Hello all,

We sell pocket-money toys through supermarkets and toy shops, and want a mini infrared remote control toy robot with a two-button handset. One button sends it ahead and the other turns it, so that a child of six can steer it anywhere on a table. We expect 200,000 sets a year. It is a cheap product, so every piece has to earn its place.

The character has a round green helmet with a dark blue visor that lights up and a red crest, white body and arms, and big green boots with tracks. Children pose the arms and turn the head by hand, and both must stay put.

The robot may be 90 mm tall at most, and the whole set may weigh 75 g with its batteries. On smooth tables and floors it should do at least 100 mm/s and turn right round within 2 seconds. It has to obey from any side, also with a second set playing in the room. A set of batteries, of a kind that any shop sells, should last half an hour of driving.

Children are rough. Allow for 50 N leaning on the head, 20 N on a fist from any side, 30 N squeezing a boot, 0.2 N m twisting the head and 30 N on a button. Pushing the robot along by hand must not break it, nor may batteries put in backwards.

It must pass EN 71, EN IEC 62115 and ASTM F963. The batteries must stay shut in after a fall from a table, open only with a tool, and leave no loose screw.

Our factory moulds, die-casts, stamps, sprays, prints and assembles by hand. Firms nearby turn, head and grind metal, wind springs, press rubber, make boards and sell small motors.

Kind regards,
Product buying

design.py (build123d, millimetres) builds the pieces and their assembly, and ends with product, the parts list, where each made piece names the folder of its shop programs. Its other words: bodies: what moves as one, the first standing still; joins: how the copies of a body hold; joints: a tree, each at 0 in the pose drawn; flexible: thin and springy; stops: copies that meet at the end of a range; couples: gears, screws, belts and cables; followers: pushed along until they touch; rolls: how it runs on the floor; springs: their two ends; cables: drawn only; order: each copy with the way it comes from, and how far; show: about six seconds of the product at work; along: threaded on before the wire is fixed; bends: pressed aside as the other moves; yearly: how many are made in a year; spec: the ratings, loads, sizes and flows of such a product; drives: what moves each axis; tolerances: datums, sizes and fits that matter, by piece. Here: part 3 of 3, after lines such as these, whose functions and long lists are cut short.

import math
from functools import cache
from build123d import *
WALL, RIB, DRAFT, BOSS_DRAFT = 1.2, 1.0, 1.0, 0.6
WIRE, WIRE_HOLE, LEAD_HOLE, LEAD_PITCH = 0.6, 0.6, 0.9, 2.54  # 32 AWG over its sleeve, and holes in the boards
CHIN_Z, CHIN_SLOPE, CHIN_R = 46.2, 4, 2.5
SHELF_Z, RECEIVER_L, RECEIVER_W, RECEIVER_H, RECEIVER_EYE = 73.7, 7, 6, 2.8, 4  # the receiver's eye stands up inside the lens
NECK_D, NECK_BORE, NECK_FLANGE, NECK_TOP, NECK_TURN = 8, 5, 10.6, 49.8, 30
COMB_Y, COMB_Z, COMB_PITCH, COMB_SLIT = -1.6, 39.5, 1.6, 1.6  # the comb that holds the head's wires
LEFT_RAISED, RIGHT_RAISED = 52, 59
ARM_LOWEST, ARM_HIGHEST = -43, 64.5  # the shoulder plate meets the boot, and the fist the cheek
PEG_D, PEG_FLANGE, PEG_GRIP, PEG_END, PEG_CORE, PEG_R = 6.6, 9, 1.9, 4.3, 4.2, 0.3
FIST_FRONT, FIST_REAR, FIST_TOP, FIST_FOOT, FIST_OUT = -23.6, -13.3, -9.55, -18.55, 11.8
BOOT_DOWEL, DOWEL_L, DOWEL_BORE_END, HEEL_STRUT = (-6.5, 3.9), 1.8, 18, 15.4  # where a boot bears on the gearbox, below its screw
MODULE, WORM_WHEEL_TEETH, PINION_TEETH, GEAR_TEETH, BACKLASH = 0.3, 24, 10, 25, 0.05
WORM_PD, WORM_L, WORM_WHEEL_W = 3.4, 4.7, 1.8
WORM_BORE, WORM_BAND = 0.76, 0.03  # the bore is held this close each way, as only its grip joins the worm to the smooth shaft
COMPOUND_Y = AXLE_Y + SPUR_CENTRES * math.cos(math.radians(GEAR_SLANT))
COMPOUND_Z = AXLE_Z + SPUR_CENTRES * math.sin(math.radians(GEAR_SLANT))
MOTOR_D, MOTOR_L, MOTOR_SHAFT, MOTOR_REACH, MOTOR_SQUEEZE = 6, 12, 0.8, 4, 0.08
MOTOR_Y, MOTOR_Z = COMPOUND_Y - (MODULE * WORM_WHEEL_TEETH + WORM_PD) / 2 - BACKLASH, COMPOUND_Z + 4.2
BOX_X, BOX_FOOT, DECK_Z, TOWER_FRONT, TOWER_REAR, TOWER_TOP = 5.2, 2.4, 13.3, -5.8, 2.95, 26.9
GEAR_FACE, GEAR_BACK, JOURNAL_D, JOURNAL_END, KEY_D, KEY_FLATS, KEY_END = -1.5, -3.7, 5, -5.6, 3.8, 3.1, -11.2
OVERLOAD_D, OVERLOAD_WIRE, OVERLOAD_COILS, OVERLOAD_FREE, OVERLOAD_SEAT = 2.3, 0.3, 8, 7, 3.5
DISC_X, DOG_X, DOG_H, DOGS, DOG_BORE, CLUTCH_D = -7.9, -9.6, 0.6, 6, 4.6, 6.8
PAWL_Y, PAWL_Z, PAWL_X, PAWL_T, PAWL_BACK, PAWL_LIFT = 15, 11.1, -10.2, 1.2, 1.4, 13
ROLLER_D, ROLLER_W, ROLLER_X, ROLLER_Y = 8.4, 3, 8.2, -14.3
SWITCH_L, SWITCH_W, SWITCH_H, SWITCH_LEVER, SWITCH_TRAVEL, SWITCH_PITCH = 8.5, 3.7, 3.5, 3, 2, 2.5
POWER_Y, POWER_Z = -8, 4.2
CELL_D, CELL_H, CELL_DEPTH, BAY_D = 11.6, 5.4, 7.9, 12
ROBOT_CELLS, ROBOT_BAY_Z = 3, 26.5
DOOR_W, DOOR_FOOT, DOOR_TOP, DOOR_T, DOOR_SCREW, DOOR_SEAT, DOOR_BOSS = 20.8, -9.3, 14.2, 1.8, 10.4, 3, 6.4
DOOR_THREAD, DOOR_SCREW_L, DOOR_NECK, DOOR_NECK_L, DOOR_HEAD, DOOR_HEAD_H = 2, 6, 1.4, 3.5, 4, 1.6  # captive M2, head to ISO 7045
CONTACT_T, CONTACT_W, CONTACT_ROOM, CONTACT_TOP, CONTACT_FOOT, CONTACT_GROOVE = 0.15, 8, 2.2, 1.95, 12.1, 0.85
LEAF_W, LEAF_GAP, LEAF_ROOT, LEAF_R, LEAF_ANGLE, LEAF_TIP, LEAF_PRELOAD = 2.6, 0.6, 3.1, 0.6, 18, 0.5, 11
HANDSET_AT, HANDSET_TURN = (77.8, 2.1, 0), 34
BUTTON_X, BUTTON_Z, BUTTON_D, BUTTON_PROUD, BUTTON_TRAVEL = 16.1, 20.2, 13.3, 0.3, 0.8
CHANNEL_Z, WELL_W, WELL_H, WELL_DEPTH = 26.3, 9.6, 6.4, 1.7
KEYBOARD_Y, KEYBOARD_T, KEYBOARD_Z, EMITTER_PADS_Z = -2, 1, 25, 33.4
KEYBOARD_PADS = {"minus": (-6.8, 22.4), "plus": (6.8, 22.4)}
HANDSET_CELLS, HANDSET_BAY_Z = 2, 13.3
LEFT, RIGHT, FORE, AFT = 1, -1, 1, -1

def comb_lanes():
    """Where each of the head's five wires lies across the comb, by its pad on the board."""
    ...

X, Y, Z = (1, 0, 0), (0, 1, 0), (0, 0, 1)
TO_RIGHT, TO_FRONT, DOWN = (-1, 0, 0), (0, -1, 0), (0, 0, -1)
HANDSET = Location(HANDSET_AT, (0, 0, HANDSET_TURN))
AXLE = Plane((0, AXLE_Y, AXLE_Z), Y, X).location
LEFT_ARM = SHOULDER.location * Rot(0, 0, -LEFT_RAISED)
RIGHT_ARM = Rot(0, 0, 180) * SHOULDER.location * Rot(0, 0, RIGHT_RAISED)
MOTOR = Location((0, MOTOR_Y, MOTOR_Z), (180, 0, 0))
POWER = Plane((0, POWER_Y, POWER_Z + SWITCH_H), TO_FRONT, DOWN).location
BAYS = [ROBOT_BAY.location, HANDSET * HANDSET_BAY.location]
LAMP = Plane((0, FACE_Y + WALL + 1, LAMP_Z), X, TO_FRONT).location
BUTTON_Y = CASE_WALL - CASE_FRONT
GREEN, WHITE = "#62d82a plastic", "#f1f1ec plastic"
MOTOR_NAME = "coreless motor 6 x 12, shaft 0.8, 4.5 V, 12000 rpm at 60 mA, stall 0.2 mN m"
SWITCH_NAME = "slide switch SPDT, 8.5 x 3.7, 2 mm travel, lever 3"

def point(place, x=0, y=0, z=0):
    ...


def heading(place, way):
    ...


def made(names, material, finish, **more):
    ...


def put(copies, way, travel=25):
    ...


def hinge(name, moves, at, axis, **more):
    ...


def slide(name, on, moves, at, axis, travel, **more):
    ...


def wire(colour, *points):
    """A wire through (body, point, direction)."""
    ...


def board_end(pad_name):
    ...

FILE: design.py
def neck_wire(colour, pad_name, *start):
    """A wire from the head, down its lane in the neck and through its slit in the comb, to the board."""
    x = comb_lanes()[pad_name]
    way = (("head", (x / 2, 0, NECK_TOP + 3), DOWN), ("chassis", (x / 2, 0, CHIN_Z - 1), DOWN),
           ("chassis", (x, COMB_Y - COMB_SLIT / 2, COMB_Z), DOWN))
    return wire(colour, *(("head", *at) for at in start), *way, board_end(pad_name))


def tail(side, cells):
    """Where a wire is soldered to a cell contact's tail, in the bay's frame."""
    return side * (cells * CELL_H / 2 + CONTACT_ROOM + LEAF_R + 0.3), 0, CONTACT_FOOT + RIB + CONTACT_T


def switch_pin(k, side):
    return side * (WIRE / 2 + 0.2), POWER_Y + k * SWITCH_PITCH, POWER_Z + SWITCH_H + 2.6


def handset_lead(colour, pad_name, side):
    """A lead from a cell contact's tail to the handset's board, with its slack looped into the corner beside the bay."""
    x, z = KEYBOARD_PADS[pad_name]
    loop = [((12.2, -4.8, 11), (0.4, 0.6, -0.7)), ((12.6, 0.4, 9.6), Y), ((12.6, 3, 7), DOWN), ((12.4, 0.4, 4.4), (-0.2, -1, 0)),
            ((9.2, -4.6, 5.4), (-0.7, -0.5, 0.5)), ((7.5, -5.8, 10), Z), ((7.4, -5.6, 19), Z)]
    way = [("handset", point(HANDSET, side * at[0], *at[1:]), heading(HANDSET, (side * to[0], *to[1:]))) for at, to in loop]
    start = "handset", point(BAYS[1], *tail(side, HANDSET_CELLS)), heading(HANDSET, (side * 0.7, -0.7, 0))
    return wire(colour, start, *way, ("handset", point(HANDSET, x, KEYBOARD_Y - KEYBOARD_T / 2, z), REAR))


def arm_step(hand, place, axis):
    """The arm's peg is brought in behind its socket and laid into it, where boss and flange keep it from tipping out; then the arm is raised."""
    lowered = {"at": point(place), "axis": heading(place, axis), "angle": -20}
    return {"put": [f"{hand} arm-1"], "turn": lowered, "path": [[0, PEG_FLANGE / 2 + 0.5, 0], heading(place, (0, 0, 25))]}


def door_steps(bay, door, cells, number):
    out = heading(bay, DOWN)
    with_keeper = {"group": door, "steps": [put(f"{door}-1", out), put(f"Screw keeper-{number}", heading(bay, Z))]}
    swing = {"at": point(bay, 0, DOOR_FOOT, WALL / 2), "axis": heading(bay, X), "angle": -25}
    hook_in = {"put": [f"@{door}"], "turn": swing, "from": heading(bay, (0, 0.6, -0.8)), "travel": 20}
    return [*(put(f"Cell-{k}", out) for k in cells), with_keeper, hook_in, put(f"Door screw-{number}", out)]


KNUCKLE = point(LEFT_ARM, (FIST_FRONT + FIST_REAR) / 2, (FIST_TOP + FIST_FOOT) / 2, FIST_OUT)
FACE, REAR, ACROSS = heading(HANDSET, TO_FRONT), heading(HANDSET, Y), heading(HANDSET, X)
HANDSET_COPIES = ["Handset front-1", "Handset back-1", "Faceplate-1", "Contact dome-1", "Contact dome-2", "Handset board-1",
                  "Switch body-2", "Infrared emitter-1", "Cell-4", "Cell-5", "Cell contact-3", "Cell contact-4", "Handset door-1",
                  "Contact pill-1", "Contact pill-2", "Door screw-2", "Screw keeper-2", "Door insert-2",
                  "Screw-8", "Screw-9", "Screw-10", "Screw-11"]

product = {
    "name": "Infrared remote control toy robot with handset",
    "yearly": 200000,
    "pieces": {
        **made("Helmet front, Helmet back, Left boot, Right boot, Handset back", "ABS", GREEN),
        **made("Faceplate", "ABS", GREEN, set=True),
        **made("Visor frame, Torso front, Torso back, Left arm, Right arm, Handset front, Forward button, Turn button", "ABS", WHITE),
        **made("Gearbox left, Gearbox right", "ABS", WHITE),
        **made("Worm, Compound gear, Axle gear, Axle hub, Clutch disc, Left wheel, Right wheel, Collar, Pawl, Roller", "acetal (POM)", WHITE),
        **made("Visor", "PC", "#0a2890 translucent plastic"),
        **made("Crown lens", "PC", "#8e0f1c translucent plastic"),
        **made("Robot door", "PC", WHITE, folder="battery_door"),
        **made("Handset door", "PC", GREEN, folder="battery_door"),
        **made("Tyre", "rubber NR", "black rubber"),
        **made("Contact dome, Friction plug", "silicone", "grey rubber"),
        **made("Axle", "bolt steel 23MnB4", "nickel"),
        **made("Roller pin", "cold-heading steel C10C", "nickel"),
        **made("Clutch spring, Overload spring", "stainless steel 304", "stainless steel"),
        **made("Cell contact", "stainless spring steel 301", "nickel", flexible=True, set=True),
        **made("Robot board, Handset board", "FR4", "#0f6b32 plastic"),
        "Motor can": {"bought": MOTOR_NAME, "material": "steel, nickel plated", "finish": "nickel", "grams": 1.33},
        "Motor shaft": {"bought": MOTOR_NAME, "material": "stainless steel", "finish": "steel", "grams": 0.07},
        "Switch body": {"bought": SWITCH_NAME, "material": "zinc steel", "finish": "black plastic", "grams": 0.24},
        "Switch lever": {"bought": SWITCH_NAME, "material": "pom", "finish": "black plastic", "grams": 0.04},
        "Cell": {"bought": "alkaline button cell LR44, 1.5 V, 0.12 Ah", "material": "steel", "finish": "nickel", "grams": 1.95},
        "Head lamp": {"bought": "LED 3", "finish": "clear"},
        "Infrared emitter": {"bought": "infrared LED 5 mm, 940 nm, 50 mA, green tinted", "material": "epoxy",
                             "finish": "#2c9c1c translucent plastic", "grams": 0.3},
        "Infrared receiver": {"bought": "infrared receiver 38 kHz, 2.7 to 5.5 V, 1 mA", "material": "epoxy", "finish": "black plastic", "grams": 0.4},
        "Gear pin": {"bought": "ISO2338 1x12"},
        "Screw": {"bought": "TAPPING 1.7x6"},
        "Door screw": {"bought": "captive screw M2 x 6, cross-recessed pan head, neck 1.4 x 3.5", "material": "zinc steel",
                       "finish": "zinc steel", "grams": 0.22,
                       "threads": [{"male": True, "d": DOOR_THREAD, "pitch": 0.4, "from": [0, 0, -DOOR_NECK_L], "to": [0, 0, -DOOR_SCREW_L]}]},
        "Door insert": {"bought": "INSERT M2x4"},
        "Screw keeper": {"bought": "plastic washer M1.6, 1.7 x 4 x 0.3, nylon", "material": "PA6", "finish": WHITE, "grams": 0.004, "flexible": True},
        "Contact pill": {"bought": "conductive carbon pill 3 x 0.5", "material": "silicone", "finish": "black rubber", "grams": 0.005},
    },
    "bodies": {
        "chassis": ["Gearbox right-1"],
        "axle": ["Axle-1", "Axle hub-1", "Axle gear-1", "Overload spring-1", "Left wheel-1", "Tyre-1", "Collar-1", "Clutch spring-1"],
        "clutch": ["Clutch disc-1"],
        "loose wheel": ["Right wheel-1", "Tyre-2"],
        "pawl": ["Pawl-1"],
        "compound gear": ["Compound gear-1"],
        "rotor": ["Motor shaft-1", "Worm-1"],
        "left roller": ["Roller-1"],
        "right roller": ["Roller-2"],
        "power slider": ["Switch lever-1"],
        "head": ["Helmet front-1", "Helmet back-1", "Visor-1", "Visor frame-1", "Crown lens-1", "Head lamp-1",
                 "Infrared receiver-1", "Friction plug-3", "Screw-5"],
        "left arm": ["Left arm-1"],
        "right arm": ["Right arm-1"],
        "handset": HANDSET_COPIES,
        "forward button": ["Forward button-1"],
        "turn button": ["Turn button-1"],
        "channel slider": ["Switch lever-2"],
    },
    "joins": [
        ["Worm-1", "Motor shaft-1", "press"],  # the motor itself is shut in, and squeezed by the ribs of both gearbox halves
        ["Axle hub-1", "Axle-1", "press"], ["Left wheel-1", "Axle-1", "press"], ["Collar-1", "Axle-1", "press"],
        ["Tyre-1", "Left wheel-1", "press"], ["Tyre-2", "Right wheel-1", "press"],  # stretched over their rims
        ["Roller pin-1", "Gearbox left-1", "press"], ["Roller pin-2", "Gearbox right-1", "press"], ["Roller pin-3", "Gearbox right-1", "press"],
        ["Friction plug-1", "Torso back-1", "press"], ["Friction plug-2", "Torso back-1", "press"], ["Friction plug-3", "Helmet back-1", "press"],
        ["Left boot-1", "Gearbox left-1", "snap"], ["Right boot-1", "Gearbox right-1", "snap"],
        ["Faceplate-1", "Handset front-1", "stake"], ["Visor frame-1", "Helmet front-1", "glue"],
        *([f"Cell contact-{k}", shell, "stake"] for k, shell in enumerate(["Torso back-1"] * 2 + ["Handset back-1"] * 2, 1)),  # by their folded tails
        ["Screw keeper-1", "Robot door-1", "press"], ["Screw keeper-2", "Handset door-1", "press"],
        ["Head lamp-1", "Helmet front-1", "glue"], ["Infrared receiver-1", "Helmet back-1", "glue"],
        ["Switch body-2", "Handset board-1", "solder"], ["Infrared emitter-1", "Handset board-1", "solder"],
        ["Contact dome-1", "Handset board-1", "press"], ["Contact dome-2", "Handset board-1", "press"],
        ["Contact dome-1", "Contact pill-1", "overmould"], ["Contact dome-2", "Contact pill-2", "overmould"],
        ["Door insert-1", "Torso back-1", "press"], ["Door insert-2", "Handset back-1", "press"],  # melted in with a hot tip
    ],
    "joints": [
        hinge("left wheel", "axle", AXLE.position, X),
        hinge("right wheel", "loose wheel", AXLE.position, X),
        slide("clutch", "axle", "clutch", point(AXLE, z=DISC_X), X, (0, DOG_H + 0.1)),
        hinge("pawl", "pawl", (PAWL_X, PAWL_Y, PAWL_Z), TO_RIGHT, range=[0, PAWL_LIFT]),
        hinge("compound gear", "compound gear", (0, COMPOUND_Y, COMPOUND_Z), X),
        hinge("motor", "rotor", MOTOR.position, Z),
        hinge("left roller", "left roller", (ROLLER_X, ROLLER_Y, ROLLER_D / 2), X),
        hinge("right roller", "right roller", (-ROLLER_X, ROLLER_Y, ROLLER_D / 2), X),
        slide("power switch", "chassis", "power slider", POWER.position, TO_FRONT, (0, SWITCH_TRAVEL)),
        hinge("neck", "head", (0, 0, CHIN_Z), Z, range=[-NECK_TURN, NECK_TURN], holds_by=["Friction plug-3", "Torso back-1"]),
        hinge("left shoulder", "left arm", LEFT_ARM.position, heading(LEFT_ARM, DOWN), range=[ARM_LOWEST - LEFT_RAISED, ARM_HIGHEST - LEFT_RAISED],
              holds_by=["Friction plug-1", "Left arm-1"]),
        hinge("right shoulder", "right arm", RIGHT_ARM.position, heading(RIGHT_ARM, Z), range=[ARM_LOWEST - RIGHT_RAISED, ARM_HIGHEST - RIGHT_RAISED],
              holds_by=["Friction plug-2", "Right arm-1"]),
        # Nothing joins the handset to the robot: a hand lifts it and takes it anywhere
        slide("pick up handset", "chassis", "handset", HANDSET_AT, Z, (0, 30), loose=True),
        slide("forward button", "handset", "forward button", point(HANDSET, BUTTON_X, BUTTON_Y, BUTTON_Z), REAR, (0, BUTTON_TRAVEL)),
        slide("turn button", "handset", "turn button", point(HANDSET, -BUTTON_X, BUTTON_Y, BUTTON_Z), REAR, (0, BUTTON_TRAVEL)),
        slide("channel switch", "handset", "channel slider", point(HANDSET, 0, BUTTON_Y, CHANNEL_Z), ACROSS, (-SWITCH_TRAVEL, 0)),
    ],
    "stops": [
        {"joint": "pawl", "at": PAWL_LIFT, "between": ["Pawl-1", "Gearbox right-1"]},
        *({"joint": "neck", "at": way * NECK_TURN, "between": ["Helmet front-1", "Torso front-1"]} for way in (1, -1)),
        {"joint": "left shoulder", "at": ARM_LOWEST - LEFT_RAISED, "between": ["Left arm-1", "Left boot-1"]},
        {"joint": "left shoulder", "at": ARM_HIGHEST - LEFT_RAISED, "between": ["Left arm-1", "Helmet front-1"]},
        {"joint": "right shoulder", "at": ARM_LOWEST - RIGHT_RAISED, "between": ["Right arm-1", "Right boot-1"]},
        {"joint": "right shoulder", "at": ARM_HIGHEST - RIGHT_RAISED, "between": ["Right arm-1", "Helmet front-1"]},
    ],
    "couples": [
        {"follows": "compound gear", "drive": "motor", "ratio": 1 / WORM_WHEEL_TEETH, "between": ["Compound gear-1", "Worm-1"]},
        {"follows": "left wheel", "drive": "compound gear", "ratio": -PINION_TEETH / GEAR_TEETH, "between": ["Axle gear-1", "Compound gear-1"]},
    ],
    "followers": [
        {"joint": "clutch", "between": ["Clutch disc-1", "Right wheel-1"], "toward": -1},
        {"joint": "pawl", "between": ["Pawl-1", "Right wheel-1"], "toward": -1},  # falls by its own weight, and holds only the right wheel
    ],

    "springs": [{"copy": "Clutch spring-1", "from": ["axle", point(AXLE, z=JOURNAL_END)], "to": ["clutch", point(AXLE, z=DISC_X)]},
                {"copy": "Overload spring-1", "from": ["axle", point(AXLE, z=GEAR_FACE)], "to": ["axle", point(AXLE, z=OVERLOAD_SEAT)]}],
    "bends": [["Contact dome-1", "Forward button-1"], ["Contact dome-2", "Turn button-1"]],
    "rolls": {"along": list(TO_FRONT), "driven_by": "left wheel",
              "wheels": [["left wheel", "Tyre-1"], ["right wheel", "Tyre-2"], ["left roller", "Roller-1"], ["right roller", "Roller-2"]]},
    # On the sagging cells the motor makes 11000 rpm. Through 60:1, with two thirds lost in the greased worm, the wheels get 115 mm/s and 1 mN m,
    # or 2.6 mN m stalled; rolling and speeding up take 0.5.
    "drives": [{"joint": "motor", "by": ["Motor can-1", "Motor shaft-1"], "rated": 0.00005, "peak": 0.00013, "speed": 11000 * 6, "brake": False}],
    # Robot rail: three LR44 cells, 4.5 V. Red wire from the plus contact through the power switch to the board; black wire back.
    #   The cells' own resistance, about 12 ohms, holds a short circuit near 0.4 A, so there is no fuse.
    #   A P-channel MOSFET at the inlet of each board passes nothing if the cells are put in backwards.
    #   Motor (60 mA, 100 mA stalled): the board's four-transistor bridge, blue and white wires.
    #   Head lamp (8 mA): a pin of the decoder through its resistor, yellow and green wires through the neck.
    #   Infrared receiver (1 mA): filtered feed, ground and signal to the decoder, red, black and white wires through the neck.
    #   The power switch is the only stop; the decoder also stops the motor 0.2 s after the last code.
    # Handset rail: two LR44 cells, 3 V, 50 mA in pulses. Red and black wires to its board, which carries the emitter, its transistor and the keys.
    # Each board goes in with its wires on, and their far ends are soldered by hand, colour by colour, while the shells lie open.
    # The four leads on the cell contacts are long enough for that, and their slack is tucked in as a loop when the shells close.
    "cables": [
        wire("red", ("chassis", point(BAYS[0], *tail(LEFT, ROBOT_CELLS)), TO_FRONT), ("chassis", (11.2, 3, 24.4), DOWN),
             ("chassis", (10.8, 0.4, 21), TO_FRONT), ("chassis", (10.6, -3, 21), TO_FRONT), ("chassis", (8.6, -5, 21), TO_RIGHT),
             ("chassis", (6.6, -3, 21.2), Y), ("chassis", (6.6, 1.6, 21.4), Y), ("chassis", (6.8, 3.6, 19.4), DOWN), ("chassis", (7, 1.6, 17.4), TO_FRONT),
             ("chassis", (6.2, -4.6, 17.6), (-0.15, -0.9, -0.4)), ("chassis", (3.4, -8, 16.2), (-0.95, -0.2, -0.25)),
             ("chassis", (0.5, POWER_Y, DECK_Z - 0.3), DOWN), ("chassis", switch_pin(0, LEFT), DOWN)),
        wire("red", ("chassis", switch_pin(-1, RIGHT), (0, 0.4, 0.9)), ("chassis", (-0.6, -9.4, DECK_Z), Z),
             ("chassis", (-3.4, -8, 16.2), (-0.85, 0.5, 0.1)), ("chassis", (-7, -4.2, 16.8), (-0.45, 0.8, 0.4)),
             ("chassis", (-8.2, -2.6, 18.9), Z), board_end("plus")),
        wire("black", ("chassis", point(BAYS[0], *tail(RIGHT, ROBOT_CELLS)), TO_FRONT), ("chassis", (-11, 2.4, 29), Z),
             ("chassis", (-8, 2.2, 32), X), ("chassis", (6, 2.2, 32), X), ("chassis", (8, 2, 30), DOWN), ("chassis", (6, 1.6, 28), TO_RIGHT),
             ("chassis", (-5, 1, 28), TO_RIGHT), ("chassis", (-8.2, -2.4, 27.8), TO_FRONT), board_end("minus")),
        *(wire(colour, ("chassis", point(MOTOR, x, 0, 0.4 - MOTOR_L), Z), ("chassis", (x, MOTOR_Y, TOWER_TOP + 0.3), Z), board_end(name))
          for colour, name, x in (("blue", "motor a", -1.2), ("white", "motor b", 1.2))),
        *(neck_wire(colour, name, (point(LAMP, x, 0, -4), Y))
          for colour, name, x in (("green", "lamp k", -LEAD_PITCH / 2), ("yellow", "lamp a", LEAD_PITCH / 2))),
        *(neck_wire(colour, name, ((6.2, y, SHELF_Z + 1.2), X), ((8.4, y, SHELF_Z - 1), DOWN))
          for colour, name, y in (("white", "signal", -LEAD_PITCH), ("black", "ground", 0), ("red", "feed", LEAD_PITCH))),
        handset_lead("red", "plus", LEFT), handset_lead("black", "minus", RIGHT),
    ],
    "tolerances": {"Worm": {"features": [{"at": [0, 0, WORM_L / 2], "size": [-WORM_BAND, WORM_BAND]}]}},
    "spec": {
        "grams": 67,
        "size": [None, None, 81.2],
        "volts": 4.5, "watts": 0.3, "run_hours": 0.5, "use": "toy",
        "loads": [  # brief ones: a child leans on the head, pushes a fist down and across, squeezes a boot, twists the neck and thumbs a button
            {"on": "Helmet back-1", "newtons": 50, "way": list(DOWN)}, {"on": "Left arm-1", "newtons": 20, "at": KNUCKLE},
            {"on": "Left arm-1", "newtons": 20, "at": KNUCKLE, "way": heading(LEFT_ARM, DOWN)},
            {"on": "Left boot-1", "newtons": 30, "way": list(TO_RIGHT)}, {"joint": "neck", "newton_metres": 0.2},
            {"joint": "forward button", "newtons": 30}],
    },
    "order": [
        {"group": "drive", "steps": [  # worm, gears, both clutches and the bearings are greased as they go in, and the pawl stays dry
            put("Gearbox right-1", X), put("Gear pin-1", X),
            {"group": "axle", "steps": [put("Axle-1", X), put("Axle hub-1", TO_RIGHT)]}, put("@axle", X),
            put("Axle gear-1", X), put("Overload spring-1", X), put("Compound gear-1", X),
            {"group": "motor", "steps": [put("Motor can-1, Motor shaft-1", Z), put("Worm-1", DOWN)]}, put("@motor", X),
            put("Switch body-1, Switch lever-1", X), put("Gearbox left-1", X), put("Screw-1, Screw-2", X),
            {"group": "left wheel", "steps": [put("Left wheel-1", X), put("Tyre-1", X)]}, put("@left wheel", X),
            put("Clutch spring-1", TO_RIGHT), put("Clutch disc-1", TO_RIGHT),
            {"group": "right wheel", "steps": [put("Right wheel-1", TO_RIGHT), put("Tyre-2", TO_RIGHT)]},
            put("@right wheel", TO_RIGHT), put("Collar-1", TO_RIGHT),
            {"put": ["Pawl-1"], "path": [[0, 0.5, 0.9], [0, 20, 4]]}, put("Roller pin-3", TO_RIGHT),
            put("Roller-1", X), put("Roller pin-1", X), put("Roller-2", TO_RIGHT), put("Roller pin-2", TO_RIGHT)]},
        {"group": "front", "steps": [put("Torso front-1", Y), put("Robot board-1", Y)]},
        put("@front", TO_FRONT),  # it lies chest down in a nest until the back is screwed on
        arm_step("Left", LEFT_ARM, DOWN), arm_step("Right", RIGHT_ARM, Z),
        put("@drive", Y, 45),
        {"group": "back", "steps": [put("Torso back-1", Y), put("Door insert-1", TO_FRONT), put("Friction plug-1, Friction plug-2", TO_FRONT),
                                    put("Cell contact-1, Cell contact-2", Y)]},
        put("@back", Y, 30), put("Screw-3, Screw-4", Y),
        {"group": "face", "steps": [put("Helmet front-1", Y), put("Head lamp-1", Y), put("Visor-1", TO_FRONT), put("Visor frame-1", TO_FRONT)]},
        {"put": ["@face"], "path": [[0, -1, 0], [1, -2.6, 0], [0.4, -1, 0.6], [0, 0, 30]]},  # lowered between the fists, then slid onto the neck
        {"group": "crown", "steps": [put("Crown lens-1", Z), put("Infrared receiver-1", DOWN)]},
        {"group": "nape", "steps": [put("Helmet back-1", Y), put("Friction plug-3", TO_FRONT), put("@crown", TO_FRONT)]},
        put("@nape", Y, 30), put("Screw-5", Y),
        *({"put": [boot], "path": [[side * (DOWEL_L + 0.1), 0, 0], [side * 5, 0, -5], [side * 30, 0, 0]]}
          for boot, side in (("Left boot-1", LEFT), ("Right boot-1", RIGHT))),
        put("Screw-6", X), put("Screw-7", TO_RIGHT),
        *door_steps(BAYS[0], "Robot door", (1, 3, 2), 1),
        {"group": "handset", "steps": [
            put("Handset front-1", REAR), put("Faceplate-1", FACE), put("Forward button-1, Turn button-1", REAR),
            # Each dome leaves its mould with the pill on it
            *({"group": f"key {k}", "steps": [put(f"Contact pill-{k}", REAR), put(f"Contact dome-{k}", FACE)]} for k in (1, 2)),
            {"group": "keyboard", "steps": [put("Handset board-1", REAR), put("Switch body-2, Switch lever-2", FACE), put("Infrared emitter-1", REAR),
                                            put("@key 1", FACE), put("@key 2", FACE)]}, put("@keyboard", REAR),
            {"group": "handset back", "steps": [put("Handset back-1", REAR), put("Door insert-2", FACE),
                                                put("Cell contact-3, Cell contact-4", REAR)]},
            put("@handset back", REAR), put("Screw-8, Screw-9, Screw-10, Screw-11", REAR),
            *door_steps(BAYS[1], "Handset door", (4, 5), 2)]},
        put("@handset", Z, 50),
    ],
    "show": [
        {"move": {"pick up handset": 20, "left shoulder": -60, "right shoulder": -67, "neck": 25}, "seconds": 1.2},
        {"move": {"left shoulder": 0, "neck": -25}, "seconds": 1},
        {"move": {"right shoulder": 0, "neck": 0, "channel switch": -SWITCH_TRAVEL, "power switch": SWITCH_TRAVEL}, "seconds": 0.8},
        {"light": True, "seconds": 0.4},
        {"move": {"forward button": BUTTON_TRAVEL}, "seconds": 0.2},
        {"move": {"motor": -200 * 360}, "seconds": 1.2, "steady": True},
        {"move": {"forward button": 0}, "seconds": 0.2},
        {"move": {"pick up handset": 0}, "seconds": 0.8},
    ],
}
